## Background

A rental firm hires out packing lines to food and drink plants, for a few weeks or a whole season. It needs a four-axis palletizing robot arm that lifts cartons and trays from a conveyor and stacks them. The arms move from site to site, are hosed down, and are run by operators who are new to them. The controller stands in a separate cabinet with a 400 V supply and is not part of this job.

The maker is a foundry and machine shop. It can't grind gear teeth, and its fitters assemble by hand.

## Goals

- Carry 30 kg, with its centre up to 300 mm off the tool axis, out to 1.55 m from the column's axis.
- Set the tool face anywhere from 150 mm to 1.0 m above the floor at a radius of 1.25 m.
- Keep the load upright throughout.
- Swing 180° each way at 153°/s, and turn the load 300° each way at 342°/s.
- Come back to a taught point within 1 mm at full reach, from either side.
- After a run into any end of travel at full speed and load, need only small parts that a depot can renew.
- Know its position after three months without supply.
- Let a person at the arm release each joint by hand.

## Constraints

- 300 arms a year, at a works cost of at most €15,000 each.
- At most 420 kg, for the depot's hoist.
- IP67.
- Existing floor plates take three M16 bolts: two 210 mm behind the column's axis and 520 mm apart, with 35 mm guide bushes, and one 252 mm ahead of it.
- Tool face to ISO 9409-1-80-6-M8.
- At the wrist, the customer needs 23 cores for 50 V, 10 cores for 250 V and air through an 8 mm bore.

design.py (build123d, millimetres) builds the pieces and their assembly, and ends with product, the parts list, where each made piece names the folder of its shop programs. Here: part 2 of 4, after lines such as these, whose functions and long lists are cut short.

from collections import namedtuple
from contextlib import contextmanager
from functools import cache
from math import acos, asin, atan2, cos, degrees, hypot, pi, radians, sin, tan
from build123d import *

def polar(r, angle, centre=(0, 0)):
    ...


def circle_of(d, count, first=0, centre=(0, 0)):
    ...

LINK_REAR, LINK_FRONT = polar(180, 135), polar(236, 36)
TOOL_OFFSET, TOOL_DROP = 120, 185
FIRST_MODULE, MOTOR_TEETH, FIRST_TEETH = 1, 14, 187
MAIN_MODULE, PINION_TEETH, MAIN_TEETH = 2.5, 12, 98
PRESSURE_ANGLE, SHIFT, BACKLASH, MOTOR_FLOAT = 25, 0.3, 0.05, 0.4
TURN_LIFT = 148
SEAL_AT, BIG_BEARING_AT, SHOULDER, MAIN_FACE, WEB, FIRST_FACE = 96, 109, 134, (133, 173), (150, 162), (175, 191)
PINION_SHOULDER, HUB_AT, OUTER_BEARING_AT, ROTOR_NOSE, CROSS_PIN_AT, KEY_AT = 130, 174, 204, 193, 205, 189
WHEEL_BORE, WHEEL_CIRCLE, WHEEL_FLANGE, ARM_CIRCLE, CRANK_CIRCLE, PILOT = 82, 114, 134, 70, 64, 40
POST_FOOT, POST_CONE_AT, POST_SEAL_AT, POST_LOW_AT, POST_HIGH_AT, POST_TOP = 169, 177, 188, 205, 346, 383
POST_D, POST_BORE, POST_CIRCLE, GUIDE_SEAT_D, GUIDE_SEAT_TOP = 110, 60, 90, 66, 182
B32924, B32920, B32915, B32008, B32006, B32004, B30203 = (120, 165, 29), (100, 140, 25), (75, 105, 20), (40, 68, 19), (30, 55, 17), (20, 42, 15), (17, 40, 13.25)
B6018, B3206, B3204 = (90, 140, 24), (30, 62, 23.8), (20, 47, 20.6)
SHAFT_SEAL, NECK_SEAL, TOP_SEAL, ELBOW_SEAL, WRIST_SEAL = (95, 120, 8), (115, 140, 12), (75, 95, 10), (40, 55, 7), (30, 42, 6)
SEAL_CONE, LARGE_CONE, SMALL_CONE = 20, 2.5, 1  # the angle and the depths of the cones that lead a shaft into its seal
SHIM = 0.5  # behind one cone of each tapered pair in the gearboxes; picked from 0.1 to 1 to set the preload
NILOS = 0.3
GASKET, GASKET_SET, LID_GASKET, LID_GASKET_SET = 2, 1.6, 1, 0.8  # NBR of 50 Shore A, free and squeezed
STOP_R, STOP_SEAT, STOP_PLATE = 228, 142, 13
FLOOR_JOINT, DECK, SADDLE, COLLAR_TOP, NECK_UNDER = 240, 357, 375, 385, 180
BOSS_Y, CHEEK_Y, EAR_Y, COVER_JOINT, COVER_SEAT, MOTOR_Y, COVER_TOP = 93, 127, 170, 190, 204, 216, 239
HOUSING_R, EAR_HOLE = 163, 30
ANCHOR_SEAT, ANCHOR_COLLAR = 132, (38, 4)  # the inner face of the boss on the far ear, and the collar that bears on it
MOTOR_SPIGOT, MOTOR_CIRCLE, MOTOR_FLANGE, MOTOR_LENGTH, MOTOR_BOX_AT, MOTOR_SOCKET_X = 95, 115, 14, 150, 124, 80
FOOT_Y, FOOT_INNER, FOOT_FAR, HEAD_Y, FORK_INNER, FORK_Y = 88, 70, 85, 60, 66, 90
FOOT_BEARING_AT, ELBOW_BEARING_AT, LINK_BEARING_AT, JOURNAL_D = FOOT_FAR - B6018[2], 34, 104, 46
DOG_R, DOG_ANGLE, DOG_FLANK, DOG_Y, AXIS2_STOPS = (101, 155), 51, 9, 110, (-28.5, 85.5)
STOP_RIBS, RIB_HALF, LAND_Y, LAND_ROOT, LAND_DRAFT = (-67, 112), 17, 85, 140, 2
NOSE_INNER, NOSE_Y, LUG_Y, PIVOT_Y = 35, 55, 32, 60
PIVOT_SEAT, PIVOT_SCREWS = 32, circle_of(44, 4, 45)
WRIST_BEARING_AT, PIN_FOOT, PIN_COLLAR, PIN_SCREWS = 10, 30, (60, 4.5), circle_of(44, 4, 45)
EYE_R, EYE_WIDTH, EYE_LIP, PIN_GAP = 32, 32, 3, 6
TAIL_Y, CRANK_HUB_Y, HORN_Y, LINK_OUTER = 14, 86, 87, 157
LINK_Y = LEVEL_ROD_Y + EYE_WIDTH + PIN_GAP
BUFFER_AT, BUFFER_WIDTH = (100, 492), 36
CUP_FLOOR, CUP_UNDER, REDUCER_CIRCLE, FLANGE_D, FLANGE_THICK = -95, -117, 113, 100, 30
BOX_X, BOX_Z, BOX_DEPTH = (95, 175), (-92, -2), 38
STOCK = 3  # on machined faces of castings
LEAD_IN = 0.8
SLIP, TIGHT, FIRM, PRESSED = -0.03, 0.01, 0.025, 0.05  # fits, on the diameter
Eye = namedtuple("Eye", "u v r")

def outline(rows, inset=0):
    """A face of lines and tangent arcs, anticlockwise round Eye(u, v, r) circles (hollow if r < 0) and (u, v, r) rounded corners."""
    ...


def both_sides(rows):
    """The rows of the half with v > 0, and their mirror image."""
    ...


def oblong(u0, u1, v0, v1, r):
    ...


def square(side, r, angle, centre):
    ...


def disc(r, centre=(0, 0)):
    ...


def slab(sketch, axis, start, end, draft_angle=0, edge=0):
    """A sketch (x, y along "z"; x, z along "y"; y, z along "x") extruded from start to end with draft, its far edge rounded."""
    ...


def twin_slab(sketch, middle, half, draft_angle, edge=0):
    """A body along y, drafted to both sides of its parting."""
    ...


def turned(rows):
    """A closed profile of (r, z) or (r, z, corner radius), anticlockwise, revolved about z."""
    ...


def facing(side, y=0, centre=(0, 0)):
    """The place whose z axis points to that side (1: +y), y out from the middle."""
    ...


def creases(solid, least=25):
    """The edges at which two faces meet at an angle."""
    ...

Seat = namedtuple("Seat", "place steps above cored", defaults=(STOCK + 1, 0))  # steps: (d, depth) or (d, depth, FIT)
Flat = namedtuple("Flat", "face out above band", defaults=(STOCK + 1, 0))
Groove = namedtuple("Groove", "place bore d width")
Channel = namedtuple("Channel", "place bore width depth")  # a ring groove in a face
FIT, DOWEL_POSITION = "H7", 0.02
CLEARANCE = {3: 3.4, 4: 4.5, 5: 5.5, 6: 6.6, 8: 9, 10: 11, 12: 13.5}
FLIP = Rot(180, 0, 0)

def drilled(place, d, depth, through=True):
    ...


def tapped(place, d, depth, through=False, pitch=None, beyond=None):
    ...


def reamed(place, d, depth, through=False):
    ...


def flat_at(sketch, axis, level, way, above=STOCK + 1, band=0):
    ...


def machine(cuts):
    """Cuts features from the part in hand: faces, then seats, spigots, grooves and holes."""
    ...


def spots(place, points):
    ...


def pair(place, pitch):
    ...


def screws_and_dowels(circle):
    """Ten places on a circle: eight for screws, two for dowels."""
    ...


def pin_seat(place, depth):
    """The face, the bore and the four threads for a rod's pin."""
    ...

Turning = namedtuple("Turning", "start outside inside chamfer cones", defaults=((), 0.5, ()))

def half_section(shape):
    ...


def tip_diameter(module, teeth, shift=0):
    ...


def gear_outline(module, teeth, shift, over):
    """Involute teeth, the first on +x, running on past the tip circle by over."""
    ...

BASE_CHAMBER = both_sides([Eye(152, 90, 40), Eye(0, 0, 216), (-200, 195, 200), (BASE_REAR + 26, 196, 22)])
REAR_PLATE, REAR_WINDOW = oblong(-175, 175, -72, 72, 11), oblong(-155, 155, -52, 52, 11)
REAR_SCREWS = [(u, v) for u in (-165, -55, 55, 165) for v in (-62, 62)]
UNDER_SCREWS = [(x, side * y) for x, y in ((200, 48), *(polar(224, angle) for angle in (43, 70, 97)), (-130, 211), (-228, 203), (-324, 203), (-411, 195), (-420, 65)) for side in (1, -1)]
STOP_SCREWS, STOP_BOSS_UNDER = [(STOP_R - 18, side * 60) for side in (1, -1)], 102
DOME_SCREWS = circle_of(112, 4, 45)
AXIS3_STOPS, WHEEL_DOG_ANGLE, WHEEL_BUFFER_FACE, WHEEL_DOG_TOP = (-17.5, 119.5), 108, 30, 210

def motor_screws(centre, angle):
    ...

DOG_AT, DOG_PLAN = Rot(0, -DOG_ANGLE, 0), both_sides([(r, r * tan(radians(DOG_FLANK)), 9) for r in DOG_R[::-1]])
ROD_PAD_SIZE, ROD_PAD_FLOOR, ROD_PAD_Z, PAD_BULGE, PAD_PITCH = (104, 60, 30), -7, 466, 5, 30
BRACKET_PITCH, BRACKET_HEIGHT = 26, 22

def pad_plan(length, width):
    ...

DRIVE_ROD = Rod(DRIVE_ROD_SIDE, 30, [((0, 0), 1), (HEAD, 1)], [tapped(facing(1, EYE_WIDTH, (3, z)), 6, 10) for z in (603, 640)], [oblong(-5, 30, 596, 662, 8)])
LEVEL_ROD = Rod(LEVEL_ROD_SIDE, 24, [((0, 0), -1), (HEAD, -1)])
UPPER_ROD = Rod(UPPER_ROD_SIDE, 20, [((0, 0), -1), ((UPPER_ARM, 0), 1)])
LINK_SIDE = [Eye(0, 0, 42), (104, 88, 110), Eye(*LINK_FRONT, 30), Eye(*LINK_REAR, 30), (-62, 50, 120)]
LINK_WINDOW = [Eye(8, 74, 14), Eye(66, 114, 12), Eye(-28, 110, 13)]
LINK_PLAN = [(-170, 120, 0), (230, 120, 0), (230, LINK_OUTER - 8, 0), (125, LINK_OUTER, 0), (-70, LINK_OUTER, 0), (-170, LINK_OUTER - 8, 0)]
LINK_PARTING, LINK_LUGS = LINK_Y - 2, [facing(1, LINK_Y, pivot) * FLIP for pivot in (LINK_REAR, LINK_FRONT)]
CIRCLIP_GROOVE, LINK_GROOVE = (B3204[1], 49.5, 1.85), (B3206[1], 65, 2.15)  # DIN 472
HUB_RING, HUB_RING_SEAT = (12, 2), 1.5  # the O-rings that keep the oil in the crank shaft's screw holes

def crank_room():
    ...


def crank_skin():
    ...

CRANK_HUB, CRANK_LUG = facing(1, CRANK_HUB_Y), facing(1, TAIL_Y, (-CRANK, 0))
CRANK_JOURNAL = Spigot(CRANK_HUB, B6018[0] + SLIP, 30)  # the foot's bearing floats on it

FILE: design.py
CRANK_CUTS = [Seat(CRANK_HUB, [(100, 0), (PILOT, 6, FIT)]), CRANK_JOURNAL, *pin_seat(CRANK_LUG, 30),
              *[cut for p in spots(CRANK_HUB, screws_and_dowels(CRANK_CIRCLE)[0]) for cut in (Seat(p, [(HUB_RING[0] + 2 * HUB_RING[1], HUB_RING_SEAT)], 0.5), tapped(p, 10, 28))],
              *[reamed(p, 10, 13) for p in spots(CRANK_HUB, screws_and_dowels(CRANK_CIRCLE)[1])]]


def make_crank():
    with BuildPart() as part:
        add(crank_skin())
        add(crank_room(), mode=Mode.SUBTRACT)
        machine(CRANK_CUTS)
    return part.part


def eye_places(rod):
    """Each eye's closed face, with z toward its open one."""
    return [Pos(0, EYE_WIDTH / 2) * facing(side, -EYE_WIDTH / 2, centre) for centre, side in rod.eyes]


def rod_casting(rod):
    with BuildPart() as part:
        add(twin_slab(outline(rod.side), EYE_WIDTH / 2, rod.thickness / 2, 3, 4))
        add([twin_slab(disc(EYE_R + 1, centre), EYE_WIDTH / 2, EYE_WIDTH / 2 + 2, 2) for centre, side in rod.eyes])
        for land in rod.lands:
            add(twin_slab(outline(land), EYE_WIDTH / 2, EYE_WIDTH / 2, 3))
    return part.solid()


def rod_cuts(rod):
    return [cut for eye in eye_places(rod) for cut in (
        Seat(eye * FLIP, [(70, 0), (40, EYE_LIP + 0.5)]),
        Seat(eye * Pos(0, 0, EYE_WIDTH), [(70, 0), (B3204[1], EYE_WIDTH - EYE_LIP, FIT)]),
        Groove(eye * Pos(0, 0, EYE_LIP + B3204[2]), *CIRCLIP_GROOVE))]


def make_rod(rod):
    with BuildPart() as part:
        add(rod_casting(rod))
        machine([*rod_cuts(rod), *rod.holes])
    return part.part


def make_drive_rod():
    return make_rod(DRIVE_ROD)


def make_level_rod():
    return make_rod(LEVEL_ROD)


def make_upper_rod():
    return make_rod(UPPER_ROD)


@cache
def link_casting():
    with BuildPart() as part:
        add(slab(outline(LINK_SIDE), "y", LINK_PARTING, LINK_OUTER + 1, 2))
        add(slab(outline(LINK_PLAN), "z", -60, 200), mode=Mode.INTERSECT)
        fillet([e for e in creases(part.solid()) if (e @ 0.5).Y > LINK_Y], 4)
        add(slab(outline([Eye(0, 0, 40), Eye(100, 132, 22), Eye(-45, 130, 18)]), "y", LINK_PARTING, 108, 5, 6))
        add(slab(disc(41), "y", LINK_PARTING, LINK_BEARING_AT - 5, 2) + slab(disc(39), "y", LINK_PARTING, LINK_OUTER + 3, 2))
        add(slab(outline(LINK_WINDOW), "y", LINK_PARTING, 162, -8) + slab(outline(LINK_WINDOW), "y", LINK_PARTING, 95, -4), mode=Mode.SUBTRACT)
    return part.solid()


LINK_CUTS = [Seat(facing(1, LINK_OUTER + 1), [(80, 0), (B3206[1], LINK_OUTER + 1 - LINK_BEARING_AT, FIT), (56, LINK_OUTER + 4.5 - LINK_BEARING_AT)]),
             Groove(facing(1, LINK_BEARING_AT + B3206[2]), *LINK_GROOVE), Seat(facing(1, LINK_BEARING_AT - 3) * FLIP, [(84, 0)]),
             *[cut for lug in LINK_LUGS for cut in pin_seat(lug, 14.5)]]


def make_link():
    with BuildPart() as part:
        add(link_casting())
        machine(LINK_CUTS)
    return part.part


# ---- Wrist housing, about its pivot
HORN_SIDE = [(91, -98, 10), (184, -98, 10), (202, 25, 200), Eye(*LINK_FRONT, 30), (150, 110, 20), (124, 30, 40), (91, 6, 10)]
HORN_POCKET = [(142, 44, 6), (190, 44, 6), (196, 100, 6), (160, 100, 6)]
WRIST_LUG = [Eye(0, 0, 31), (-8, -48, 60), (38, -110, 15), (70, -110, 8), (70, -40, 8)]
LUG_POCKET = [(4, -42, 6), (42, -94, 6), (42, -42, 6)]
# A web on the far side leads the upper rod's pull from the horn to the lug, past the cup's rim
HORN_WEB = [(26, 20, 0), (59, 20, 0), (72, 52, 60), (104, 62, 0), (93, 84, 0), (90, 71, 10), (42, 28.5, 25), (26, 25, 0)]
HORN_WEB_SIDE = [(20, -88, 0), (110, -88, 0), (110, 6, 0), (20, -20, 0)]
TOOL_AXIS, HORN_LUG = Pos(TOOL_OFFSET, 0), facing(1, HORN_Y, LINK_FRONT)
BOX_SCREWS = [(x, z) for x in (BOX_X[0] + 6, BOX_X[1] - 6) for z in (BOX_Z[0] + 6, BOX_Z[1] - 6)]
HORN_RIBS, HORN_RECESS = (66, 82), [Eye(184, -10, 7), Eye(187, 28, 8)]
WRIST_MOTOR_AT, WRIST_MOTOR_SCREWS = TOOL_AXIS * Pos(0, 0, CUP_FLOOR) * Rot(0, 0, 20), circle_of(70, 4, 45)
# The motor stands on an O-ring on a raised pad; the gutter round the pad drains through the hole in the cup's front
MOTOR_PAD_R, GUTTER, CUP_DRAIN_R = 40, CUP_FLOOR - 4, 12
WRIST_MOTOR_RING, REDUCER_RING, RING_DEPTH, RING_GROOVE, REDUCER_PILOT = (54, 1.5), (93, 1.5), 1.15, 2.5, (96, 4)
WRIST_CLIP_AT = WRIST_MOTOR_AT * Pos(-80, -26.5, 49.5)
CLIP_LEDGE = WRIST_CLIP_AT.position


@cache
def wrist_casting():
    with BuildPart() as part:
        add(TOOL_AXIS * Rot(0, 0, 90) * turned([(0, CUP_UNDER - STOCK), (66, CUP_UNDER - STOCK), (77, -5, 200), (102, 112), (90, 112), (66, -5, 200), (57, GUTTER, 4), (MOTOR_PAD_R + 2, GUTTER, 2), (MOTOR_PAD_R, CUP_FLOOR + 2), (0, CUP_FLOOR + 2)]))
        add(slab(outline([(-120, -90, 0), (-60, -90, 20), (-20, -5, 100), (40, 104, 30), (80, 108, 0), (80, 150, 0), (-120, 150, 0)]), "x", 0, 240), mode=Mode.SUBTRACT)
        add(slab(outline([(0, -48, 0), (88, -48, 20), (98, 0, 10), (130, 26, 40), (168, 140, 0), (0, 140, 0)]), "y", -120, 120), mode=Mode.SUBTRACT)
        add(slab(outline(oblong(0, 240, -90, 150, 0)), "y", 74, 120), mode=Mode.SUBTRACT)
        add(slab(outline(HORN_SIDE), "y", 72, HORN_Y + 2, 2, 4) + slab(outline(HORN_SIDE), "y", 72, 58, 2, 6))
        add(twin_slab(outline(WRIST_LUG), 0, LUG_Y - 4, 2, 5))
        add(twin_slab(disc(29), 0, LUG_Y + 2, 1.5))
        add(slab(outline(HORN_WEB), "z", CUP_FLOOR, 10) & slab(outline(HORN_WEB_SIDE), "y", 0, HORN_Y))
        add([slab(outline(LUG_POCKET), "y", side * LUG_Y, side * 8, 4, 3) for side in (1, -1)], mode=Mode.SUBTRACT)
        add(slab(outline(oblong(CLIP_LEDGE.X - 10, CLIP_LEDGE.X + 10, CLIP_LEDGE.Z - 18, CLIP_LEDGE.Z + 3, 3)), "y", -20, CLIP_LEDGE.Y - 9, 2, 1.5))
        add(slab(outline(oblong(BOX_X[0] + 2, BOX_X[0] + 45, BOX_Z[0] - 16, BOX_Z[0], 6)), "y", 60, 80, 2, 3))
        add(slab(disc(CUP_DRAIN_R, (8, GUTTER + CUP_DRAIN_R - 1)), "x", TOOL_OFFSET + MOTOR_PAD_R + 3, 200), mode=Mode.SUBTRACT)
        add([slab(outline(pocket), "y", HORN_Y + 4, 78, 5, 3) for pocket in (HORN_POCKET, HORN_RECESS)], mode=Mode.SUBTRACT)
        add([slab(outline([Eye(154, z, 3.5), Eye(193, z, 3.5)]), "y", 77, 82, 12, 1.5) for z in HORN_RIBS])
    return part.solid()


WRIST_CUTS = [*[Seat(facing(side, LUG_Y), [(60, 0), (B32004[1] - FIRM, LUG_Y - WRIST_BEARING_AT, FIT), (36, LUG_Y + 1)]) for side in (1, -1)],
              flat_at(outline(HORN_SIDE, -24), "y", HORN_Y, 1), *pin_seat(HORN_LUG, 14.5),
              *[tapped(facing(1, HORN_Y, p), 4, 10) for p in BOX_SCREWS],
              Seat(TOOL_AXIS * Pos(0, 0, CUP_UNDER) * FLIP, [(138, 0), (REDUCER_PILOT[0], REDUCER_PILOT[1] + RING_DEPTH, FIT), (50, 25, FIT)]),
              *[tapped(p, 5, 12) for p in spots(TOOL_AXIS * Pos(0, 0, CUP_UNDER) * FLIP, circle_of(REDUCER_CIRCLE, 8, 22.5))],
              Seat(WRIST_MOTOR_AT, [(2 * MOTOR_PAD_R + 2.4, 0)], 3, 48), *[tapped(p, 5, 11) for p in spots(WRIST_MOTOR_AT, WRIST_MOTOR_SCREWS)],
              Channel(WRIST_MOTOR_AT, WRIST_MOTOR_RING[0], RING_GROOVE, RING_DEPTH),
              Seat(WRIST_CLIP_AT, [(32, 0)]), tapped(WRIST_CLIP_AT, 6, 12)]


def make_wrist_housing():
    with BuildPart() as part:
        add(wrist_casting())
        machine(WRIST_CUTS)
    return part.part


# ---- Gears and shafts. Bearing seats are k5 and m6; the main wheels are pressed on their pilots, so that they run true.
Gear = namedtuple("Gear", "module teeth shift face")
MAIN_GEAR, PINION_GEAR = Gear(MAIN_MODULE, MAIN_TEETH, -SHIFT, MAIN_FACE), Gear(MAIN_MODULE, PINION_TEETH, SHIFT, (PINION_SHOULDER + 2, HUB_AT))
FIRST_GEAR, MOTOR_GEAR = Gear(FIRST_MODULE, FIRST_TEETH, -SHIFT, FIRST_FACE), Gear(FIRST_MODULE, MOTOR_TEETH, SHIFT, (FIRST_FACE[0] - 2, ROTOR_NOSE))
HUB_BORE, KEY, KEY_LENGTH, KEY_DEPTH, PINION_SHANK = 20, 6, 22, 3.5, 12
SHIM_AT, POST_SHIM_AT = OUTER_BEARING_AT - SHIM, POST_HIGH_AT - NILOS - SHIM
KEY_FLOOR, KEY_PLAN = Plane.YZ.offset(HUB_BORE / 2 - KEY_DEPTH), [Eye(0, KEY_AT + way * (KEY_LENGTH - KEY) / 2, KEY / 2) for way in (-1, 1)]
MAIN_WHEEL = Turning(MAIN_FACE[0], [(tip_diameter(*MAIN_GEAR[:3]), MAIN_FACE[1])], [(214, WEB[0]), (WHEEL_BORE, WEB[1]), (214, MAIN_FACE[1])])
FIRST_WHEEL = Turning(HUB_AT, [(36, FIRST_FACE[0]), (tip_diameter(*FIRST_GEAR[:3]), FIRST_FACE[1]), (36, 198), (24, SHIM_AT)], [(HUB_BORE, SHIM_AT)])
PINION_SHAFT = Turning(118, [(B30203[0] + TIGHT, PINION_SHOULDER), (25, PINION_GEAR.face[0]), (tip_diameter(*PINION_GEAR[:3]), HUB_AT), (HUB_BORE + 0.03, SHIM_AT - 0.3), (B30203[0] + TIGHT, 216)])
MOTOR_PINION = Turning(MOTOR_GEAR.face[0], [(tip_diameter(*MOTOR_GEAR[:3]), ROTOR_NOSE), (PINION_SHANK + SLIP, 215)])
SHAFT_BODY = [(SHAFT_SEAL[0] + FIRM, BIG_BEARING_AT - 1), (B32920[0] + FIRM, SHOULDER), (WHEEL_FLANGE, WEB[0]), (WHEEL_BORE + FIRM, WEB[1] - 1), (46, SHIM_AT), (B32008[0] + FIRM, 222)]
ARM_SHAFT = Turning(FOOT_Y - 4, [(PILOT + SLIP, FOOT_Y), *SHAFT_BODY], chamfer=LEAD_IN, cones=[(FOOT_Y, LARGE_CONE)])
CRANK_SHAFT = Turning(CRANK_HUB_Y - 5, [(PILOT + SLIP, CRANK_HUB_Y), *SHAFT_BODY], chamfer=LEAD_IN, cones=[(CRANK_HUB_Y, LARGE_CONE)])
POST = Turning(POST_FOOT, [(POST_D + SLIP, POST_CONE_AT), (NECK_SEAL[0] + SLIP, POST_LOW_AT - 1), (B32924[0] + FIRM, POST_LOW_AT + B32924[2]), (WHEEL_FLANGE, WEB[0] + TURN_LIFT),
                           (WHEEL_BORE + FIRM, WEB[1] + TURN_LIFT), (81, POST_SHIM_AT), (B32915[0] + FIRM, POST_TOP)],
               [(GUIDE_SEAT_D, GUIDE_SEAT_TOP), (POST_BORE + 1, 275), (POST_BORE, POST_TOP)], LEAD_IN, [(POST_CONE_AT, LARGE_CONE), (POST_TOP, LARGE_CONE)])
# The clamp ring spreads the force of eight M12 over the lower arm's hub, at 125 MPa; the joint slips at 2300 N m.
CLAMP_RING = Turning(0, [(90, 6)], [(46, 6)])
CLAMP_RING_CUTS = [drilled(Pos(*p, 6), CLEARANCE[12], 6) for p in screws_and_dowels(ARM_CIRCLE)[0]]


def bolt_circle(place, circle, hole, dowel):
    screws, dowels = screws_and_dowels(circle)
    return [hole(p) for p in spots(place, screws)] + [dowel(p) for p in spots(place, dowels)]


FLANGE_HOLES = bolt_circle(Pos(0, 0, WEB[0]), WHEEL_CIRCLE, lambda p: tapped(p, 10, WEB[0] - SHOULDER, True), lambda p: reamed(p, 10, 11))
MAIN_WHEEL_CUTS = bolt_circle(Pos(0, 0, WEB[1]), WHEEL_CIRCLE, lambda p: drilled(p, CLEARANCE[10], 12), lambda p: reamed(p, 10, 12, True))
FIRST_WHEEL_CUTS = [drilled(p, 25, FIRST_FACE[1] - FIRST_FACE[0]) for p in spots(Pos(0, 0, FIRST_FACE[1]), circle_of(120, 10))]
PINION_SHAFT_CUTS = [Flat(KEY_FLOOR * outline(KEY_PLAN, FIRM / 2), Vector(1, 0, 0), KEY_DEPTH + 0.5)]  # DIN 6885, P9
MOTOR_PINION_CUTS = [drilled(Pos(PINION_SHANK / 2, 0, CROSS_PIN_AT) * Rot(0, 90, 0), 4, PINION_SHANK)]
ARM_SHAFT_CUTS = FLANGE_HOLES + bolt_circle(Pos(0, 0, FOOT_Y) * FLIP, ARM_CIRCLE, lambda p: tapped(p, 12, 24), lambda p: reamed(p, 10, 13))
CRANK_SHAFT_CUTS = FLANGE_HOLES + bolt_circle(Pos(0, 0, CRANK_HUB_Y) * FLIP, CRANK_CIRCLE, lambda p: drilled(p, CLEARANCE[10], WEB[1] - 1 - CRANK_HUB_Y), lambda p: reamed(p, 10, 11))
POST_CUTS = (bolt_circle(Pos(0, 0, WEB[0] + TURN_LIFT), WHEEL_CIRCLE, lambda p: tapped(p, 10, 16), lambda p: reamed(p, 10, 11))
             + bolt_circle(Pos(0, 0, POST_FOOT) * FLIP, POST_CIRCLE, lambda p: tapped(p, 12, 24), lambda p: reamed(p, 10, 11)))
KEYWAY_TOP = HUB_BORE / 2 + 2.8  # DIN 6885


def make_round(shape, cuts=(), gear=None):
    with BuildPart() as part:
        revolve(half_section(shape), Axis.Z)
        machine(cuts)
        if gear:
            gaps = Face(Wire.make_circle(tip_diameter(*gear[:3]) / 2 + 2), [gear_outline(*gear[:3], 0.1).outer_wire()])
            extrude(Pos(0, 0, gear.face[0]) * gaps, gear.face[1] - gear.face[0], dir=(0, 0, 1), mode=Mode.SUBTRACT)
    return part.part


def make_main_wheel():
    return make_round(MAIN_WHEEL, MAIN_WHEEL_CUTS, MAIN_GEAR)


def make_first_wheel():
    with BuildPart() as part:
        add(make_round(FIRST_WHEEL, FIRST_WHEEL_CUTS, FIRST_GEAR))
        add(slab(outline(oblong(0, KEYWAY_TOP, -KEY / 2, KEY / 2, 0)), "z", HUB_AT, OUTER_BEARING_AT), mode=Mode.SUBTRACT)
    return part.part


def make_pinion_shaft():
    return make_round(PINION_SHAFT, PINION_SHAFT_CUTS, PINION_GEAR)


def make_motor_pinion():
    return make_round(MOTOR_PINION, MOTOR_PINION_CUTS, MOTOR_GEAR)


def make_arm_shaft():
    return make_round(ARM_SHAFT, ARM_SHAFT_CUTS)


def make_crank_shaft():
    return make_round(CRANK_SHAFT, CRANK_SHAFT_CUTS)


def make_centre_post():
    return make_round(POST, POST_CUTS)


def make_clamp_ring():
    return make_round(CLAMP_RING, CLAMP_RING_CUTS)


# ---- Elbow, wrist pivot and rod ends. The tapered pairs run in grease between two lip seals
JOURNAL_END, LINK_BEARING_END, NEAR_NUT_AT, SPACER_PILOT = FORK_Y + 10, LINK_BEARING_AT + B3206[2], 80, 5
ELBOW_SHOULDER, WRIST_SHOULDER = ELBOW_BEARING_AT + B32006[2], WRIST_BEARING_AT + B32004[2]
JOURNAL_THREAD = (45, 1.5, FORK_Y - 1, JOURNAL_END)  # for a KM9 nut
JOURNAL_BODY = [(B32006[0] + TIGHT, ELBOW_SHOULDER), (ELBOW_SEAL[0] + FIRM, 64), (JOURNAL_D + PRESSED, FORK_Y - 5), (42, FORK_Y - 1), (JOURNAL_THREAD[0], JOURNAL_END)]
NEAR_JOURNAL = Turning(ELBOW_BEARING_AT - SPACER_PILOT, JOURNAL_BODY, [(13, NEAR_NUT_AT), (32, JOURNAL_END)], LEAD_IN, [(ELBOW_SHOULDER, SMALL_CONE)])
FAR_JOURNAL = NEAR_JOURNAL._replace(outside=JOURNAL_BODY + [(38, LINK_BEARING_AT), (B3206[0] + TIGHT, LINK_BEARING_END - 0.3)], inside=[(13, LINK_BEARING_END - 0.3)])
# The spacer is faced to suit, for 1 to 2 kN of preload. Pressing the journals in ends on it, and the tie rod's 25 kN (60 N m) pass through it, not through the rollers.
# The ring nuts only centre the arm, with 20 N m.
ELBOW_SPACER = Turning(-ELBOW_BEARING_AT, [(36.5, -NEAR_JOURNAL.start), (38.5, NEAR_JOURNAL.start), (36.5, ELBOW_BEARING_AT)], [(B32006[0] + 0.2, ELBOW_BEARING_AT)])
END_WASHER = Turning(LINK_BEARING_END, [(37, LINK_BEARING_END + 4)], [(13, LINK_BEARING_END + 4)])
TIE_D, TIE_LENGTH, TIE_THREAD = 12, 262, 36
TIE_ROD = Turning(0, [(TIE_D, TIE_LENGTH)])
ELBOW_CAP = Turning(FORK_Y + 1, [(80, 123)], [(67, JOURNAL_END), (0, 123)], 2)
ELBOW_CAP_TAP = tapped(Pos(0, 0, JOURNAL_END) * FLIP, TIE_D, 15, beyond=3)
LINK_CAP = Turning(LINK_OUTER - 8, [(B3206[1] + 0.08, LINK_OUTER + 1), (74, LINK_OUTER + 5)], [(54, LINK_OUTER), (0, LINK_OUTER + 5)], 1.2)
# Both pivots are pressed into the fork. The near one is screwed to its cheek and locates the wrist; the far one's head stays clear of its cheek,
# so that the middle screw clamps cones and spacer whatever the fork's width.
PIVOT_HEAD, PIVOT_FLOAT, PIVOT_SCREW_AT = 56, 1, PIVOT_Y - 9
PIVOT_BODY = [(B32004[0] + TIGHT, WRIST_SHOULDER), (WRIST_SEAL[0] + SLIP, NOSE_INNER - 1), (PIVOT_SEAT + PRESSED, NOSE_Y), (PIVOT_HEAD, PIVOT_Y)]
NEAR_PIVOT = Turning(WRIST_BEARING_AT - SPACER_PILOT, PIVOT_BODY, cones=[(WRIST_SHOULDER, SMALL_CONE)])
FAR_PIVOT = NEAR_PIVOT._replace(outside=[(d, end + PIVOT_FLOAT * (end == NOSE_Y)) for d, end in PIVOT_BODY], inside=[(9, PIVOT_SCREW_AT), (15, PIVOT_Y)])
PIVOT_HOLES = [drilled(Pos(*p, PIVOT_Y), CLEARANCE[4], PIVOT_Y - NOSE_Y)._replace(sink=9) for p in PIVOT_SCREWS]
PIVOT_CAP = Turning(NOSE_Y + 0.5, [(62, PIVOT_Y + 3)], [(PIVOT_HEAD - 0.08, PIVOT_Y), (0, PIVOT_Y + 3)], LEAD_IN)
NEAR_PIVOT_TAP = tapped(Pos(0, 0, NEAR_PIVOT.start) * FLIP, 8, 17)
WRIST_SPACER = Turning(-WRIST_BEARING_AT, [(26, -7), (35, 7), (26, WRIST_BEARING_AT)], [(B32004[0] + 0.2, WRIST_BEARING_AT)])  # faced to suit, to set the preload
PIN_SEAT = PIN_GAP + EYE_LIP
PIN_BODY = [(27, PIN_SEAT), (B3204[0] + TIGHT, PIN_SEAT + B3204[2] - 0.4)]
DRIVE_PIN, LINK_PIN = (Turning(-length, [(PIN_FOOT + FIRM, 0), PIN_COLLAR, *PIN_BODY]) for length in (28, 14))
COLLAR_HOLES = [drilled(Pos(*p, PIN_COLLAR[1]), CLEARANCE[6], PIN_COLLAR[1])._replace(sink=13.5) for p in PIN_SCREWS]  # the collar lifts at 290 N m; the drive rod gives 240 at most
# The anchor pin ends 1 short of the anchor plate, so that its screw draws the collar on to the boss.
ANCHOR_PIN = Turning(LINK_Y - COVER_JOINT + 1, [(EAR_HOLE + FIRM, LINK_Y - ANCHOR_SEAT), (ANCHOR_COLLAR[0], LINK_Y - ANCHOR_SEAT + ANCHOR_COLLAR[1]), *PIN_BODY])
PIN_TAP, ANCHOR_TAP = tapped(Pos(0, 0, PIN_BODY[-1][1]), 8, 16), tapped(Pos(0, 0, ANCHOR_PIN.start) * FLIP, 10, 23)
PIN_WASHER = Turning(0, [(27, 6)], [(9, 6)])
EYE_CAP = Turning(26, [(B3204[1] + 0.08, EYE_WIDTH), (61, EYE_WIDTH + 2)], [(28, EYE_WIDTH + 2)])


def vented_tap(pin):
    """Its drill runs right through, to let the air out of a blind seat."""
    return PIN_TAP._replace(beyond=round(PIN_BODY[-1][1] - pin.start - PIN_TAP.depth + 1))


def make_near_journal():
    return make_round(NEAR_JOURNAL)


def make_far_journal():
    return make_round(FAR_JOURNAL)


def make_elbow_spacer():
    return make_round(ELBOW_SPACER)


def make_end_washer():
    return make_round(END_WASHER)


def make_tie_rod():
    return make_round(TIE_ROD)


def make_elbow_cap():
    return make_round(ELBOW_CAP, [ELBOW_CAP_TAP])


def make_link_cap():
    return make_round(LINK_CAP)


def make_near_pivot():
    return make_round(NEAR_PIVOT, [NEAR_PIVOT_TAP, *PIVOT_HOLES])


def make_far_pivot():
    return make_round(FAR_PIVOT)


def make_pivot_cap():
    return make_round(PIVOT_CAP)


def make_wrist_spacer():
    return make_round(WRIST_SPACER)


def make_drive_pin():
    return make_round(DRIVE_PIN, [vented_tap(DRIVE_PIN), *COLLAR_HOLES])


def make_link_pin():
    return make_round(LINK_PIN, [vented_tap(LINK_PIN), *COLLAR_HOLES])


def make_anchor_pin():
    return make_round(ANCHOR_PIN, [PIN_TAP, ANCHOR_TAP])


def make_pin_washer():
    return make_round(PIN_WASHER)


def make_eye_cap():
    return make_round(EYE_CAP)


# ---- Tool flange: its face, z = 0, has the holes and the centring bore of ISO 9409-1-80-6-M8
FLANGE_RECESS, OUTPUT_CIRCLE, OUTPUT_PILOT, OUTPUT_DOWEL = 15, 36, 20, -32
FLANGE_PLUG = Rot(0, 0, 60) * Pos(FLANGE_D / 2, 0, FLANGE_THICK / 2) * Rot(0, 90, 0)
TOOL_FLANGE = Turning(0, [(FLANGE_D, FLANGE_THICK)], [(50, 8), (47, FLANGE_RECESS), (OUTPUT_PILOT, FLANGE_THICK)], 1)
TOOL_FLANGE_CUTS = [*[tapped(p, 8, 16) for p in spots(FLIP, circle_of(80, 6, 30))], reamed(Pos(40, 0) * FLIP, 8, 10),
                    *[drilled(p, CLEARANCE[6], FLANGE_THICK - FLANGE_RECESS) for p in spots(Pos(0, 0, FLANGE_THICK), circle_of(OUTPUT_CIRCLE, 6))],
                    reamed(Pos(OUTPUT_DOWEL, 0, FLANGE_THICK), 8, 13), tapped(FLANGE_PLUG, 8, 11)]

def make_tool_flange():
    return make_round(TOOL_FLANGE, TOOL_FLANGE_CUTS)


# ---- The dome shuts the cable way through axis 1. The cable tube hangs in it and turns with the frame, so that the harness is not twisted;
# an arm on the tube's foot drives the inner end of the coil in the base
DOME_FLANGE, DOME_ROOM, DOME_TOP, DOME_D, GLAND_THREAD = 6, 27, 33, 84, 40
TUBE_D, TUBE_WALL, TUBE_FOOT, TUBE_TOP, TUBE_SCREW_AT = 56, 2, 118, 404, 12
DOME_AT = Pos(0, 0, COLLAR_TOP + LID_GASKET_SET)
TUBE_SCREWS = [Pos(side * DOME_D / 2, 0, TUBE_SCREW_AT) * Rot(0, 90 * side, 0) for side in (1, -1)]
CABLE_DOME = Turning(0, [(126, DOME_FLANGE), (DOME_D, DOME_TOP)], [(TUBE_D + 0.2, DOME_ROOM), (GLAND_THREAD + 0.3, DOME_TOP)], 1)
DOME_CUTS = [drilled(Pos(*p, DOME_FLANGE), CLEARANCE[6], DOME_FLANGE) for p in DOME_SCREWS] + [tapped(p, 6, (DOME_D - TUBE_D) / 2, True) for p in TUBE_SCREWS]
CABLE_TUBE = Turning(TUBE_FOOT, [(TUBE_D, TUBE_TOP)], [(TUBE_D - 2 * TUBE_WALL, TUBE_TOP)], 0)
TUBE_CUTS = [drilled(DOME_AT * p * Pos(0, 0, (TUBE_D - DOME_D) / 2), 6.1, TUBE_WALL) for p in TUBE_SCREWS]
GUIDE_BUSH = Turning(POST_FOOT + 1, [(GUIDE_SEAT_D + 0.08, GUIDE_SEAT_TOP)], [(TUBE_D + 0.8, GUIDE_SEAT_TOP)], 1)  # in the post's foot, it takes the coil's pull off the tube; the base shuts it in
DRIVER_ANGLE, DRIVER_THICK, DRIVER_SLEEVE, CLIP_EAR = 140, 6, (6.4, 16, 50), 11
DRIVER_SCREW, DRIVER_HEADING = polar(77, DRIVER_ANGLE), DRIVER_ANGLE - 83
DRIVER_CLIP_AT = Pos(*DRIVER_SCREW, TUBE_FOOT - DRIVER_SLEEVE[2]) * Rot(0, 0, DRIVER_HEADING) * FLIP
# The coil winds on a drum of rolled strip, whose tongue is welded to the arm's edge. The drum stands off the axis, so that the clip lies on its first turn;
# it begins just behind the clip, and is open ahead of it, where the harness rises to the tube
DRUM_R, DRUM_WALL, DRUM_FOOT, DRUM_BAND, DRUM_CORNER = 45, 3, 31, 35, 4
DRUM_START, DRUM_ARC, DRUM_TONGUE = 15, 210, (15, 85)  # clockwise: from the clip to its start, and from there on
DRUM_HEIGHT, DRUM_CENTRE = TUBE_FOOT + DRIVER_THICK - DRUM_FOOT, polar(DRUM_R - CLIP_EAR, DRIVER_HEADING - 90, DRIVER_SCREW)
DRUM_AT = Pos(*DRUM_CENTRE, DRUM_FOOT) * Rot(0, 0, DRIVER_HEADING + 90 - DRUM_START)


def make_cable_dome():
    return make_round(CABLE_DOME, DOME_CUTS)


def make_cable_tube():
    return make_round(CABLE_TUBE, TUBE_CUTS)


def make_cable_drum():
    with BuildPart() as part:
        for (start, end), height in (((0, DRUM_ARC), DRUM_BAND), (DRUM_TONGUE, DRUM_HEIGHT)):
            revolve(Plane.XZ.rotated((0, 0, -end)) * outline(oblong(DRUM_R - DRUM_WALL, DRUM_R, 0, height, 0)), Axis.Z, end - start)
        fillet([e for e in part.edges() if abs(e.length - DRUM_WALL) < 0.01], DRUM_CORNER)
    return part.part


def make_guide_bush():
    return make_round(GUIDE_BUSH)


# ---- Pieces cut from sheet: outline or diameter, openings, holes (d, places), thickness, and what is drilled afterwards
Plate = namedtuple("Plate", "rows openings holes thickness cuts", defaults=((),))
TRUNK_D, BRANCH_D, BATTERY_D, CLIP_BAND, CLIP_WIDTH = 33, 13, 34, 2, 15
USER_PAIR_D, USER_GLAND, HOSE_D, AIR_THREAD = 17, 25, 12, 22
POWER_SOCKET, ROUND_SOCKETS, AIR_INLET, EARTH_STUD = (-96, 0), [(-52, -24), (-14, -24), (24, -24)], (-137, -24), (-140, 22)
POWER_FLANGE, POWER_HOLES = oblong(-21.5, 21.5, -56.5, 56.5, 4), [(u, v) for u in (-16, 16) for v in (-51.5, 51.5)]  # Han 16 B
POWER_SCREWS = [(POWER_SOCKET[0] + u, v) for u, v in POWER_HOLES]
BRAKE_BOARD_AT, BRAKE_BOARD, BRAKE_HOLES, BUTTONS = (-12, 28), (116, 38), [(-52, 0), (52, 0), (0, 12)], [(24 * k - 36, 0) for k in range(4)]
MEASURING_BOARD_AT, MEASURING_BOARD, MEASURING_HOLES = (101, 0), (96, 92), [(u, v) for u in (-43, 43) for v in (-41, 41)]
SPACER, BOARD, BOARD_HOLE = 12, 1.6, 3.2
SPACERS = [(at[0] - u, at[1] + v) for at, holes in ((BRAKE_BOARD_AT, BRAKE_HOLES), (MEASURING_BOARD_AT, MEASURING_HOLES)) for u, v in holes]
PANEL, STUD_FLANGE = 6, 1
GUARD_HOLES = [(-24, -10), (24, -10)]
GUARD_SCREWS = [(BRAKE_BOARD_AT[0] + u, BRAKE_BOARD_AT[1] + v) for u, v in GUARD_HOLES]
BUTTON_GUARD = Plate(oblong(-50, 50, -17, 15, 6), [], [(16, BUTTONS)], 8, [drilled(Pos(*p, 8), CLEARANCE[4], 8) for p in GUARD_HOLES])  # the buttons lie 7 deep in it
GUARD_GASKET = Plate(BUTTON_GUARD.rows, [], [*BUTTON_GUARD.holes, (CLEARANCE[4], GUARD_HOLES)], LID_GASKET)
CONNECTOR_PLATE = Plate(REAR_PLATE, [oblong(POWER_SOCKET[0] - 18, POWER_SOCKET[0] + 18, -43, 43, 3)],
                        [(CLEARANCE[6], REAR_SCREWS), (8.4, [(BRAKE_BOARD_AT[0] + u, BRAKE_BOARD_AT[1]) for u, v in BUTTONS])], PANEL,
                        [tapped(Pos(*p, PANEL), d, PANEL, True, pitch) for d, pitch, points in ((4, None, POWER_SCREWS + GUARD_SCREWS), (3, None, SPACERS), (20, 1, ROUND_SOCKETS), (AIR_THREAD, 1, [AIR_INLET])) for p in points])
CONNECTOR_GASKET = Plate(REAR_PLATE, [REAR_WINDOW], [(7, REAR_SCREWS)], GASKET)
UNDER_PLATE = Plate((BASE_CHAMBER, -15.5), [], [(CLEARANCE[6], UNDER_SCREWS)], 4)
UNDER_GASKET = Plate((BASE_CHAMBER, -14.5), [BASE_CHAMBER], [(CLEARANCE[6], UNDER_SCREWS)], GASKET)
ANCHOR_PLATE = Plate([(-160, 168, 5), (-156, 92, 6), (*polar(166, 148), 3), Eye(0, 0, -HOUSING_R - 1), (*polar(166, 126), 3), (-98, 168, 5)], [], [(CLEARANCE[10], [LINK_REAR]), (9, [(-138, 154)])], 8)
DOME_GASKET = Plate(CABLE_DOME.outside[0][0], [], [(86, [(0, 0)]), (CLEARANCE[6], DOME_SCREWS)], LID_GASKET)
DRIVER_ARM = Plate([Eye(0, 0, 38), Eye(*DRUM_CENTRE, DRUM_R - DRUM_WALL), Eye(*DRIVER_SCREW, 10)], [], [(TUBE_D + 0.2, [(0, 0)])], DRIVER_THICK,
                   [tapped(Pos(*DRIVER_SCREW, DRIVER_THICK), 6, DRIVER_THICK, True)])
RATING_PLATE = Plate(oblong(-28, 28, -24, 24, 5), [], [], 1.5)


def plate_face(plate):
    edge = outline(*plate.rows) if isinstance(plate.rows, tuple) else outline(plate.rows) if isinstance(plate.rows, list) else disc(plate.rows / 2)
    inner = [outline(rows) for rows in plate.openings] + [disc(d / 2, p) for d, points in plate.holes for p in points]
    return Face(edge.outer_wire(), [face.outer_wire() for face in inner])


def make_plate(plate):
    with BuildPart() as part:
        extrude(plate_face(plate), plate.thickness, dir=(0, 0, 1))
        machine(plate.cuts)
    return part.part


def make_connector_plate():
    return make_plate(CONNECTOR_PLATE)


def make_button_guard():
    return make_plate(BUTTON_GUARD)


def make_guard_gasket():
    return make_plate(GUARD_GASKET)


def make_connector_gasket():
    return make_plate(CONNECTOR_GASKET)


def make_dome_gasket():
    return make_plate(DOME_GASKET)


def make_under_plate():
    return make_plate(UNDER_PLATE)


def make_under_gasket():
    return make_plate(UNDER_GASKET)


def make_anchor_plate():
    return make_plate(ANCHOR_PLATE)


def make_driver_arm():
    return make_plate(DRIVER_ARM)


def make_rating_plate():
    return make_plate(RATING_PLATE)


def board_plate(size, holes):
    return Plate(oblong(-size[0] / 2, size[0] / 2, -size[1] / 2, size[1] / 2, 0), [], [(BOARD_HOLE, holes)], BOARD)


def make_brake_board():
    return make_plate(board_plate(BRAKE_BOARD, BRAKE_HOLES))


def make_measuring_board():
    return make_plate(board_plate(MEASURING_BOARD, MEASURING_HOLES))


# ---- Pieces milled from the solid, and their gaskets
MOTOR_BOX = both_sides([(102, 32, 20), (72, 54, 20), (-44, 54, 24), (-66, 0, 60)])
MOTOR_POCKET = oblong(-30, 88, -28, 28, 10)
LID_SCREWS, LID = [(x, side * 46) for x in (-24, 60) for side in (1, -1)], 6
MOTOR_LID = Plate(MOTOR_BOX, [], [], LID + 4, [flat_at(outline(MOTOR_BOX, -14) - disc(19), "z", LID, 1), *[drilled(Pos(*p, LID), CLEARANCE[4], LID) for p in LID_SCREWS]])
MOTOR_GASKET = Plate(MOTOR_BOX, [MOTOR_POCKET], [(CLEARANCE[4], LID_SCREWS)], LID_GASKET)
BUFFER_SLEEVE, PAD_SLEEVE = (8.4, 12, 13), (5.3, 8, 5)  # steel, to take the screws' force
BUFFER_EAR = (66.7, 66.7 + BUFFER_SLEEVE[2])
EAR_ROUND = [Eye(10, BUFFER_WIDTH + 9, 7), Eye(0, BUFFER_WIDTH / 2, 30), Eye(10, -9, 7), Eye(0, BUFFER_WIDTH / 2, -15.5)]
BUFFER = Plate(both_sides([(66, 44, 8), (44, 56, 8), (34, BUFFER_EAR[1], 12), (-16, BUFFER_EAR[1], 5), (-16, BUFFER_EAR[0], 1), (13.3, BUFFER_EAR[0], 11), (20.3, 0, 8)]), [], [], BUFFER_WIDTH,
               [cut for side in (1, -1) for cut in (drilled(facing(side, BUFFER_EAR[1], (0, BUFFER_WIDTH / 2)), BUFFER_SLEEVE[1], 14), flat_at(outline(EAR_ROUND), "y", side * (BUFFER_EAR[0] - 1), side, 15))])
PAD, ROD_PAD = (Plate(pad_plan(length, width), [], [], height, [cut for p in pair(Pos(), PAD_PITCH) for cut in (
    Seat(p * Pos(0, 0, height), [(11, height - PAD_SLEEVE[2])], 0.5), drilled(p * Pos(0, 0, PAD_SLEEVE[2]), *PAD_SLEEVE[1:]))]) for length, width, height in ((50, 32, 10), ROD_PAD_SIZE))
DOG_FACE, LAND_FLANK = STOP_RIBS[1] - DOG_ANGLE + AXIS2_STOPS[0], RIB_HALF - (LAND_ROOT - DOG_Y) * tan(radians(LAND_DRAFT))
DOG_BUFFER = Plate(both_sides([(DOG_R[1] + 7, 30, 20), *[(*polar(LAND_FLANK, DOG_FACE - 90, polar(r, DOG_FACE)), 4) for r in (160, 96)], (DOG_R[0] - 7, 20, 20)]), [], [], DOG_Y - FOOT_Y,
                   [flat_at(outline(DOG_PLAN), "z", -0.4, 1, DOG_Y - FOOT_Y + 1)])
CABLE_BRACKET = Plate(oblong(-21, 21, -8, 8, 3), [], [], BRACKET_HEIGHT, [*[tapped(p, 6, 16) for p in pair(FLIP, BRACKET_PITCH)], drilled(facing(1, 8, (0, BRACKET_HEIGHT - 8)), 10, 16)])
BOX_PLAN = oblong(*BOX_X, -BOX_Z[1], -BOX_Z[0], 6)
BOX_HOLES, BOX_WALL, BOX_LID = [(x, -z) for x, z in BOX_SCREWS], 6, 4
GLAND_AT, BOX_SOCKETS, AIR_OUTLET = 29, (37, 70), -25  # below the wrist's pivot
BOX_ROOM = [(BOX_X[0] + 40 + sx * x, 47 + sy * y, 5.5) for sx, sy, order in ((1, 1, 1), (-1, 1, -1), (-1, -1, 1), (1, -1, -1)) for x, y in ((34, 33), (27, 40))[::order]]


def box_port(x, down, way):
    return Pos(x, down, BOX_DEPTH / 2) * Rot(0, 90 * way, 0)


CONNECTION_BOX = Plate([BOX_PLAN[0], (BOX_X[1] - 10, -BOX_Z[1], 7), (BOX_X[1] - 10, AIR_OUTLET - 17, 3), (BOX_X[1], AIR_OUTLET - 17, 3), *BOX_PLAN[2:]], [], [], BOX_DEPTH,
                       [flat_at(outline(BOX_ROOM), "z", 3, 1, BOX_DEPTH - 2.5), *[drilled(Pos(*p, BOX_DEPTH), CLEARANCE[4], BOX_DEPTH) for p in BOX_HOLES],
                        tapped(box_port(BOX_X[0], GLAND_AT, -1), USER_GLAND, BOX_WALL, True, 1.5), *[tapped(box_port(BOX_X[1], down, 1), 20, BOX_WALL + 1, True, 1) for down in BOX_SOCKETS],
                        tapped(box_port(BOX_X[1], AIR_OUTLET, 1), AIR_THREAD, 10, True, 1)])
BOX_GASKET = Plate(BOX_PLAN, [BOX_ROOM], [(CLEARANCE[4], BOX_HOLES)], LID_GASKET)
BOX_COVER = Plate(BOX_PLAN, [], [], BOX_LID + 2, [flat_at(outline(BOX_PLAN, -40) - outline(oblong(BOX_X[0] + 14, BOX_X[1] - 14, 16, 78, 6)), "z", BOX_LID, 1, 2.5), *[drilled(Pos(*p, BOX_LID), CLEARANCE[4], BOX_LID) for p in BOX_HOLES],
                                                 *[drilled(Pos(BOX_X[0] + x, y, BOX_LID + 2), 3.3, 3, False) for x in (20, 34) for y in (21, 73)]])


def make_motor_lid():
    return make_plate(MOTOR_LID)


def make_motor_gasket():
    return make_plate(MOTOR_GASKET)


def make_buffer():
    return make_plate(BUFFER)


def make_pad():
    return make_plate(PAD)


def make_rod_pad():
    return make_plate(ROD_PAD)


def make_dog_buffer():
    return make_plate(DOG_BUFFER)


def make_cable_bracket():
    return make_plate(CABLE_BRACKET)


def make_connection_box():
    return make_plate(CONNECTION_BOX)


def make_box_gasket():
    return make_plate(BOX_GASKET)


def make_box_lid():
    return make_plate(BOX_COVER)


# ---- End stop of axis 1. The lug tips the pin on its axle until it meets the end of its slot, one degree past half a turn; a rubber ring sets it upright again.
# In a crash the pin takes up the energy by bending over the slot's edge (612 J in about 22 degrees, at 77 kN), and is then renewed.
STOP_D, STOP_TOP = 27, 30
STOP_TILT, STOP_AXLE, STOP_AXLE_AT, STOP_REAMER = 31, (10, 55), 8, 9.98


def stop_oval(half, r):
    return [Eye(STOP_R, side * (half - r), r) for side in (-1, 1)]


STOP_SLOT = stop_oval((STOP_TOP - STOP_AXLE_AT) * tan(radians(STOP_TILT)) + STOP_D / 2 / cos(radians(STOP_TILT)), STOP_D / 2 + 2)
STOP_PLAN = both_sides([(STOP_R + 33, 29, 10), (STOP_R + 2, 76, 8), (STOP_R - 34, 76, 8)])
STOP_AXLE_HOLE = reamed(Pos(STOP_PLAN[0][0], 0, STOP_AXLE_AT) * Rot(0, 90, 0), STOP_REAMER, 57)._replace(beyond=0)
STOP_CUTS = [flat_at(outline(STOP_PLAN, -26), "z", 0, -1, 2.5), flat_at(outline(stop_oval(50, 34)), "z", STOP_TOP, 1, 2.5), flat_at(outline(STOP_SLOT), "z", -1, 1, STOP_TOP + 1.5),
             *[cut for p in spots(Pos(0, 0, STOP_PLATE), STOP_SCREWS) for cut in (Seat(p, [(22, 0)], 2), drilled(p, CLEARANCE[12], STOP_PLATE))], STOP_AXLE_HOLE]
STOP_PIN = Turning(-4, [(STOP_D, 76)], chamfer=1.5)
STOP_PIN_CUTS = [drilled(Pos(STOP_D / 2, 0, STOP_AXLE_AT) * Rot(0, 90, 0), STOP_AXLE[0] + 0.1, STOP_D)]
STOP_RUBBER = Plate((STOP_SLOT, -0.4), [], [(STOP_D - 0.6, [(STOP_R, 0)])], 5)


def stop_casting():
    with BuildPart() as part:
        add(slab(outline(STOP_PLAN), "z", -2, STOP_PLATE + 1.5, 2, 2))
        add([slab(outline(stop_oval(48, 30)), "z", STOP_PLATE, 21, 3, 3), slab(outline(stop_oval(44, 26)), "z", STOP_PLATE, STOP_TOP + 2, 3)])
    return part.solid()


def make_stop_bracket():
    with BuildPart() as part:
        add(stop_casting())
        machine(STOP_CUTS)
    return part.part


def make_stop_pin():
    return make_round(STOP_PIN, STOP_PIN_CUTS)


def make_stop_rubber():
    return make_plate(STOP_RUBBER)


# ---- End stop of axis 3: a wedge on a foot that three of the main wheel's screws hold, and its buffer, which the cover shuts in
WHEEL_DOG_AT = Pos(0, 0, WEB[1]) * Rot(0, 0, -WHEEL_DOG_ANGLE)
WHEEL_DOG_R, WHEEL_DOG_FLANK, WHEEL_DOG_HEIGHT, WHEEL_DOG_FOOT, WHEEL_DOG_SEAT = (73, 106), 12, WHEEL_DOG_TOP - WEB[1], 21, 10
WHEEL_DOG_SCREWS = [polar(WHEEL_CIRCLE / 2, angle) for angle in (-36, 0, 36)]
WHEEL_DOG_PLAN = both_sides([(112, 0, 80), (107, 27, 8), Eye(*WHEEL_DOG_SCREWS[-1], 14), Eye(0, 0, -42)])
RIM_STEP = both_sides([(142, 0, 60), Eye(*polar(119, 24), 11), Eye(0, 0, 0.2 - MAIN_WHEEL.inside[-1][0] / 2)])  # the wheel's rim locates the foot by it
WEDGE_PLAN, WEDGE_HEIGHT = both_sides([(r, r * tan(radians(WHEEL_DOG_FLANK)), 6.5) for r in WHEEL_DOG_R[::-1]]), WHEEL_DOG_HEIGHT - WHEEL_DOG_FOOT
WHEEL_DOG_CUTS = [flat_at(outline(oblong(6, 130, -74, 74, 30)), "z", 0, -1, 2.5), flat_at(outline(WEDGE_PLAN, -26), "z", WHEEL_DOG_HEIGHT, 1, 5),
                  flat_at(outline(RIM_STEP), "z", MAIN_FACE[1] + 1 - WEB[1], -1, 12.5),
                  *[Seat(Pos(*p, WHEEL_DOG_FOOT), [(18, WHEEL_DOG_FOOT - WHEEL_DOG_SEAT)], 1) for p in WHEEL_DOG_SCREWS],
                  *[drilled(Pos(*p, WHEEL_DOG_SEAT), CLEARANCE[10], WHEEL_DOG_SEAT) for p in WHEEL_DOG_SCREWS]]
WHEEL_BUFFER = Plate(both_sides([(113, 14, 40), *[(*polar(r, WHEEL_BUFFER_FACE), 4) for r in (112, 62)], (60, 0, 60)]), [], [], WEDGE_HEIGHT, [flat_at(outline(WEDGE_PLAN), "z", -0.4, 1, WEDGE_HEIGHT + 1)])


def wheel_dog_casting():
    with BuildPart() as part:
        add(slab(outline(WHEEL_DOG_PLAN), "z", -2, WHEEL_DOG_FOOT, 1.5))
        add(slab(outline(WEDGE_PLAN, -0.7), "z", WHEEL_DOG_FOOT, WHEEL_DOG_HEIGHT + 2, 1.5))
    return part.solid()


def make_wheel_dog():
    with BuildPart() as part:
        add(wheel_dog_casting())
        machine(WHEEL_DOG_CUTS)
    return part.part


def make_wheel_buffer():
    return make_plate(WHEEL_BUFFER)


# ---- Bought parts
HEADS = {3: (5.5, 2.5), 4: (7, 3), 5: (8.5, 4), 6: (10, 5), 8: (13, 6), 10: (16, 8), 12: (18, 10)}
BUTTON_HEADS = {4: (7.6, 2.5), 5: (9.5, 3), 6: (10.5, 4), 8: (14, 5)}
WASHERS = {5: (5.3, 10, 1), 6: (6.4, 12, 1.6), 8: (8.4, 16, 1.6), 10: (10.5, 20, 2), 12: (13, 24, 2.5)}
MOTOR_SOCKETS = [(MOTOR_SOCKET_X, side * 16, MOTOR_BOX_AT - 8) for side in (1, -1)]
# The wrist motor is of a short type, so that the upper arm clears its end while the buffer stops axis 3
WRIST_MOTOR_LENGTH, WRIST_SOCKETS, REDUCER_FLANGE, REDUCER_LENGTH = 120, [Pos(6, -44, 58), Pos(42, 12, 108) * Rot(0, -90, 0)], 25, 38


def hexagon(across):
    return outline([(*polar(across / 3 ** 0.5, 60 * k), 0) for k in range(6)])


def make_cap_screw(d, length):
    head, key = HEADS[d]
    with BuildPart() as part:
        revolve(half_section(Turning(-length, [(d, 0), (head, d)], chamfer=0)), Axis.Z)
        chamfer(part.edges().group_by(Axis.Z)[-1] + part.edges().group_by(Axis.Z)[0], 0.08 * d)
        extrude(Pos(0, 0, d) * hexagon(key), 0.55 * d, dir=(0, 0, -1), mode=Mode.SUBTRACT)
    return part.part


def make_button_screw(d, length):
    head, key = BUTTON_HEADS[d]
    with BuildPart() as part:
        revolve(Plane.XZ * outline([(0, -length, 0), (d / 2, -length, 0), (d / 2, 0, 0), (head / 2, 0, 0), (head / 2, 0.1 * d, 0), (0.36 * head, 0.42 * d, 0.5 * d), (0.4 * d, 0.55 * d, 0), (0, 0.55 * d, 0)]), Axis.Z)
        extrude(Pos(0, 0, 0.55 * d) * hexagon(key), 0.35 * d, dir=(0, 0, -1), mode=Mode.SUBTRACT)
    return part.part


def make_sunk_screw(d, length):
    head = 1.12 * d
    with BuildPart() as part:
        revolve(Plane.XZ * outline([(*p, 0) for p in ((0, -length), (d / 2, -length), (d / 2, d / 2 - head), (head, 0), (0, 0))]), Axis.Z)
        extrude(hexagon(BUTTON_HEADS[d][1]), 0.4 * d, dir=(0, 0, -1), mode=Mode.SUBTRACT)
    return part.part


def make_set_screw(d, length):
    with BuildPart() as part:
        revolve(half_section(Turning(-length, [(d, 0)])), Axis.Z)
        extrude(hexagon(d / 2), 0.4 * d, dir=(0, 0, -1), mode=Mode.SUBTRACT)
    return part.part


def make_ring(bore, outside, width):
    return make_round(Turning(0, [(outside, width)], [(bore, width)], 0))


def make_lock_nut(d, across):
    with BuildPart() as part:
        extrude(hexagon(across), 0.9 * d)
        add(slab(disc(0.45 * across), "z", 0, 1.2 * d))
        add(slab(disc(d / 2), "z", 0, 1.2 * d), mode=Mode.SUBTRACT)
    return part.part


def make_weld_stud():
    return make_round(Turning(0, [(6.5, STUD_FLANGE), (5, 12)], chamfer=0.3))


def make_ring_nut():
    with BuildPart() as part:
        add(make_ring(JOURNAL_THREAD[0], 65, 10))
        with PolarLocations(32.5, 4):
            Box(5, 6, 30, mode=Mode.SUBTRACT)
    return part.part


def make_dowel(d, length):
    return make_round(Turning(0, [(d, length)]))


def make_diamond_pin(d, length, land):
    """Its upper half is a slip fit on two lands, at +y and -y, so that its hole may lie 0.1 off along x."""
    y = (d * d - land * land) ** 0.5 / 2
    flanks = both_sides([(0.4 * d, 0, 0), (land / 2, y, 0), (land / 2, d, 0), (-land / 2, d, 0), (-land / 2, y, 0), (-0.4 * d, 0, 0)])
    with BuildPart() as part:
        revolve(half_section(Turning(0, [(d, length / 2), (d + SLIP, length)])), Axis.Z)
        extrude(Pos(0, 0, length / 2) * (disc(2 * d) - outline(flanks)), length / 2, dir=(0, 0, 1), mode=Mode.SUBTRACT)
    return part.part


def make_key():
    with BuildPart() as part:
        extrude(KEY_FLOOR * outline(KEY_PLAN), KEY, dir=(1, 0, 0))
    return part.part


def make_race(size, outer, tapered=False):
    """One ring of a bearing; the inner one carries the balls or rollers. A tapered bearing's cup has its back on z = 0."""
    bore, outside, width = size
    across = lambda share: (bore + share * (outside - bore)) / 2
    rows = {(False, False): [(0, 0), (0.32, 0), (0.32, 0.25), (0.7, 0.25), (0.7, 0.75), (0.32, 0.75), (0.32, 1), (0, 1)],
            (True, False): [(0.6, 0), (1, 0), (1, 1), (0.6, 1), (0.6, 0.753), (0.704, 0.753), (0.704, 0.247), (0.6, 0.247)],
            (False, True): [(0, 0), (0.3, 0), (0.7, 1), (0, 1)], (True, True): [(0.303, 0), (1, 0), (1, 0.8), (0.623, 0.8)]}[outer, tapered]
    with BuildPart() as part:
        revolve(Plane.XZ * outline([(across(share), z * width, 0) for share, z in rows]), Axis.Z)
    return part.part


def make_lip_seal(bore, outside, width):
    """Its closed side is z = 0."""
    rows = (0.1, 0), (1, 0), (1, 1), (0.8, 1), (0.8, 0.25), (0.3, 0.25), (0.3, 0.9), (0, 0.65), (0, 0.5)
    with BuildPart() as part:
        revolve(Plane.XZ * outline([((bore + share * (outside - bore)) / 2, z * width, 0) for share, z in rows]), Axis.Z)
    return part.part


def make_nilos_ring(size):
    """A steel disc that is clamped to a cone's back and runs on the cup."""
    bore, outside, width = size
    r, knee, rim, lip = bore / 2 + 0.05, (bore + 0.74 * (outside - bore)) / 2, outside / 2 - 1, 0.8 * width + 0.03
    with BuildPart() as part:
        revolve(Plane.XZ * outline([(*p, 0) for p in ((r, width), (knee, width), (rim - NILOS, lip), (rim, lip), (knee + 0.2, width + NILOS), (r, width + NILOS))]), Axis.Z)
    return part.part


def make_o_ring(bore, cord):
    with BuildPart() as part:
        Torus((bore + cord) / 2, cord / 2)
    return part.part


def make_circlip(bore, groove, thickness):
    with BuildPart() as part:
        add(make_ring(bore - 6, groove, thickness))
        with Locations((bore / 2, 0)):
            Box(10, 8, 5, mode=Mode.SUBTRACT)
    return part.part


def make_oil_plug():
    with BuildPart() as part:
        revolve(half_section(Turning(-10, [(16, 0), (22, 4)])), Axis.Z)
        extrude(Pos(0, 0, 4) * hexagon(8), 6, dir=(0, 0, -1), mode=Mode.SUBTRACT)
    return part.part


def make_blanking_plug():
    return make_round(Turning(-6, [(20.09, 0), (28, 4)], chamfer=1))


def make_motor():
    """Its flange's face is z = 0; the connection box points to +x."""
    screws = motor_screws((0, 0), 0)
    with BuildPart() as part:
        extrude(outline(square(100, 12, 0, (0, 0))), MOTOR_FLANGE)
        add(make_round(Turning(-9, [(MOTOR_SPIGOT + SLIP, 0)], chamfer=0.2)))
        fluted = lambda side: outline(square(side, 20, 0, (0, 0))) - [disc(10.5, p) for p in screws]
        for side, start, end in ((94, MOTOR_FLANGE, MOTOR_BOX_AT), (97, 26, 88), (97, 90, MOTOR_BOX_AT - 2)):
            add(slab(fluted(side), "z", start, end))
        add(slab(outline(MOTOR_BOX), "z", MOTOR_LENGTH, MOTOR_BOX_AT, 2, 4))
        add([slab(disc(9, p[:2]), "z", p[2], MOTOR_BOX_AT) for p in MOTOR_SOCKETS])
        add([slab(outline(MOTOR_POCKET), "z", MOTOR_LENGTH - 14, MOTOR_LENGTH), make_round(Turning(-9, [(24.1, 12), (51, 96), (20.1, 130)], chamfer=0))], mode=Mode.SUBTRACT)
        machine([*[cut for p in screws for cut in (Seat(Pos(*p, MOTOR_FLANGE), [(17, 0)], MOTOR_LENGTH), drilled(Pos(*p, MOTOR_FLANGE), CLEARANCE[8], MOTOR_FLANGE))],
                 *[tapped(Pos(*p, MOTOR_LENGTH), 4, 12) for p in LID_SCREWS]])
    return part.part


def make_rotor():
    nose = ROTOR_NOSE - MOTOR_Y
    return make_round(Turning(nose, [(24, 12.05), (50, 95.95), (20, 129)], [(PINION_SHANK, nose + 24), (0, 129)]), [drilled(Pos(12, 0, CROSS_PIN_AT - MOTOR_Y) * Rot(0, 90, 0), 4, 24)])
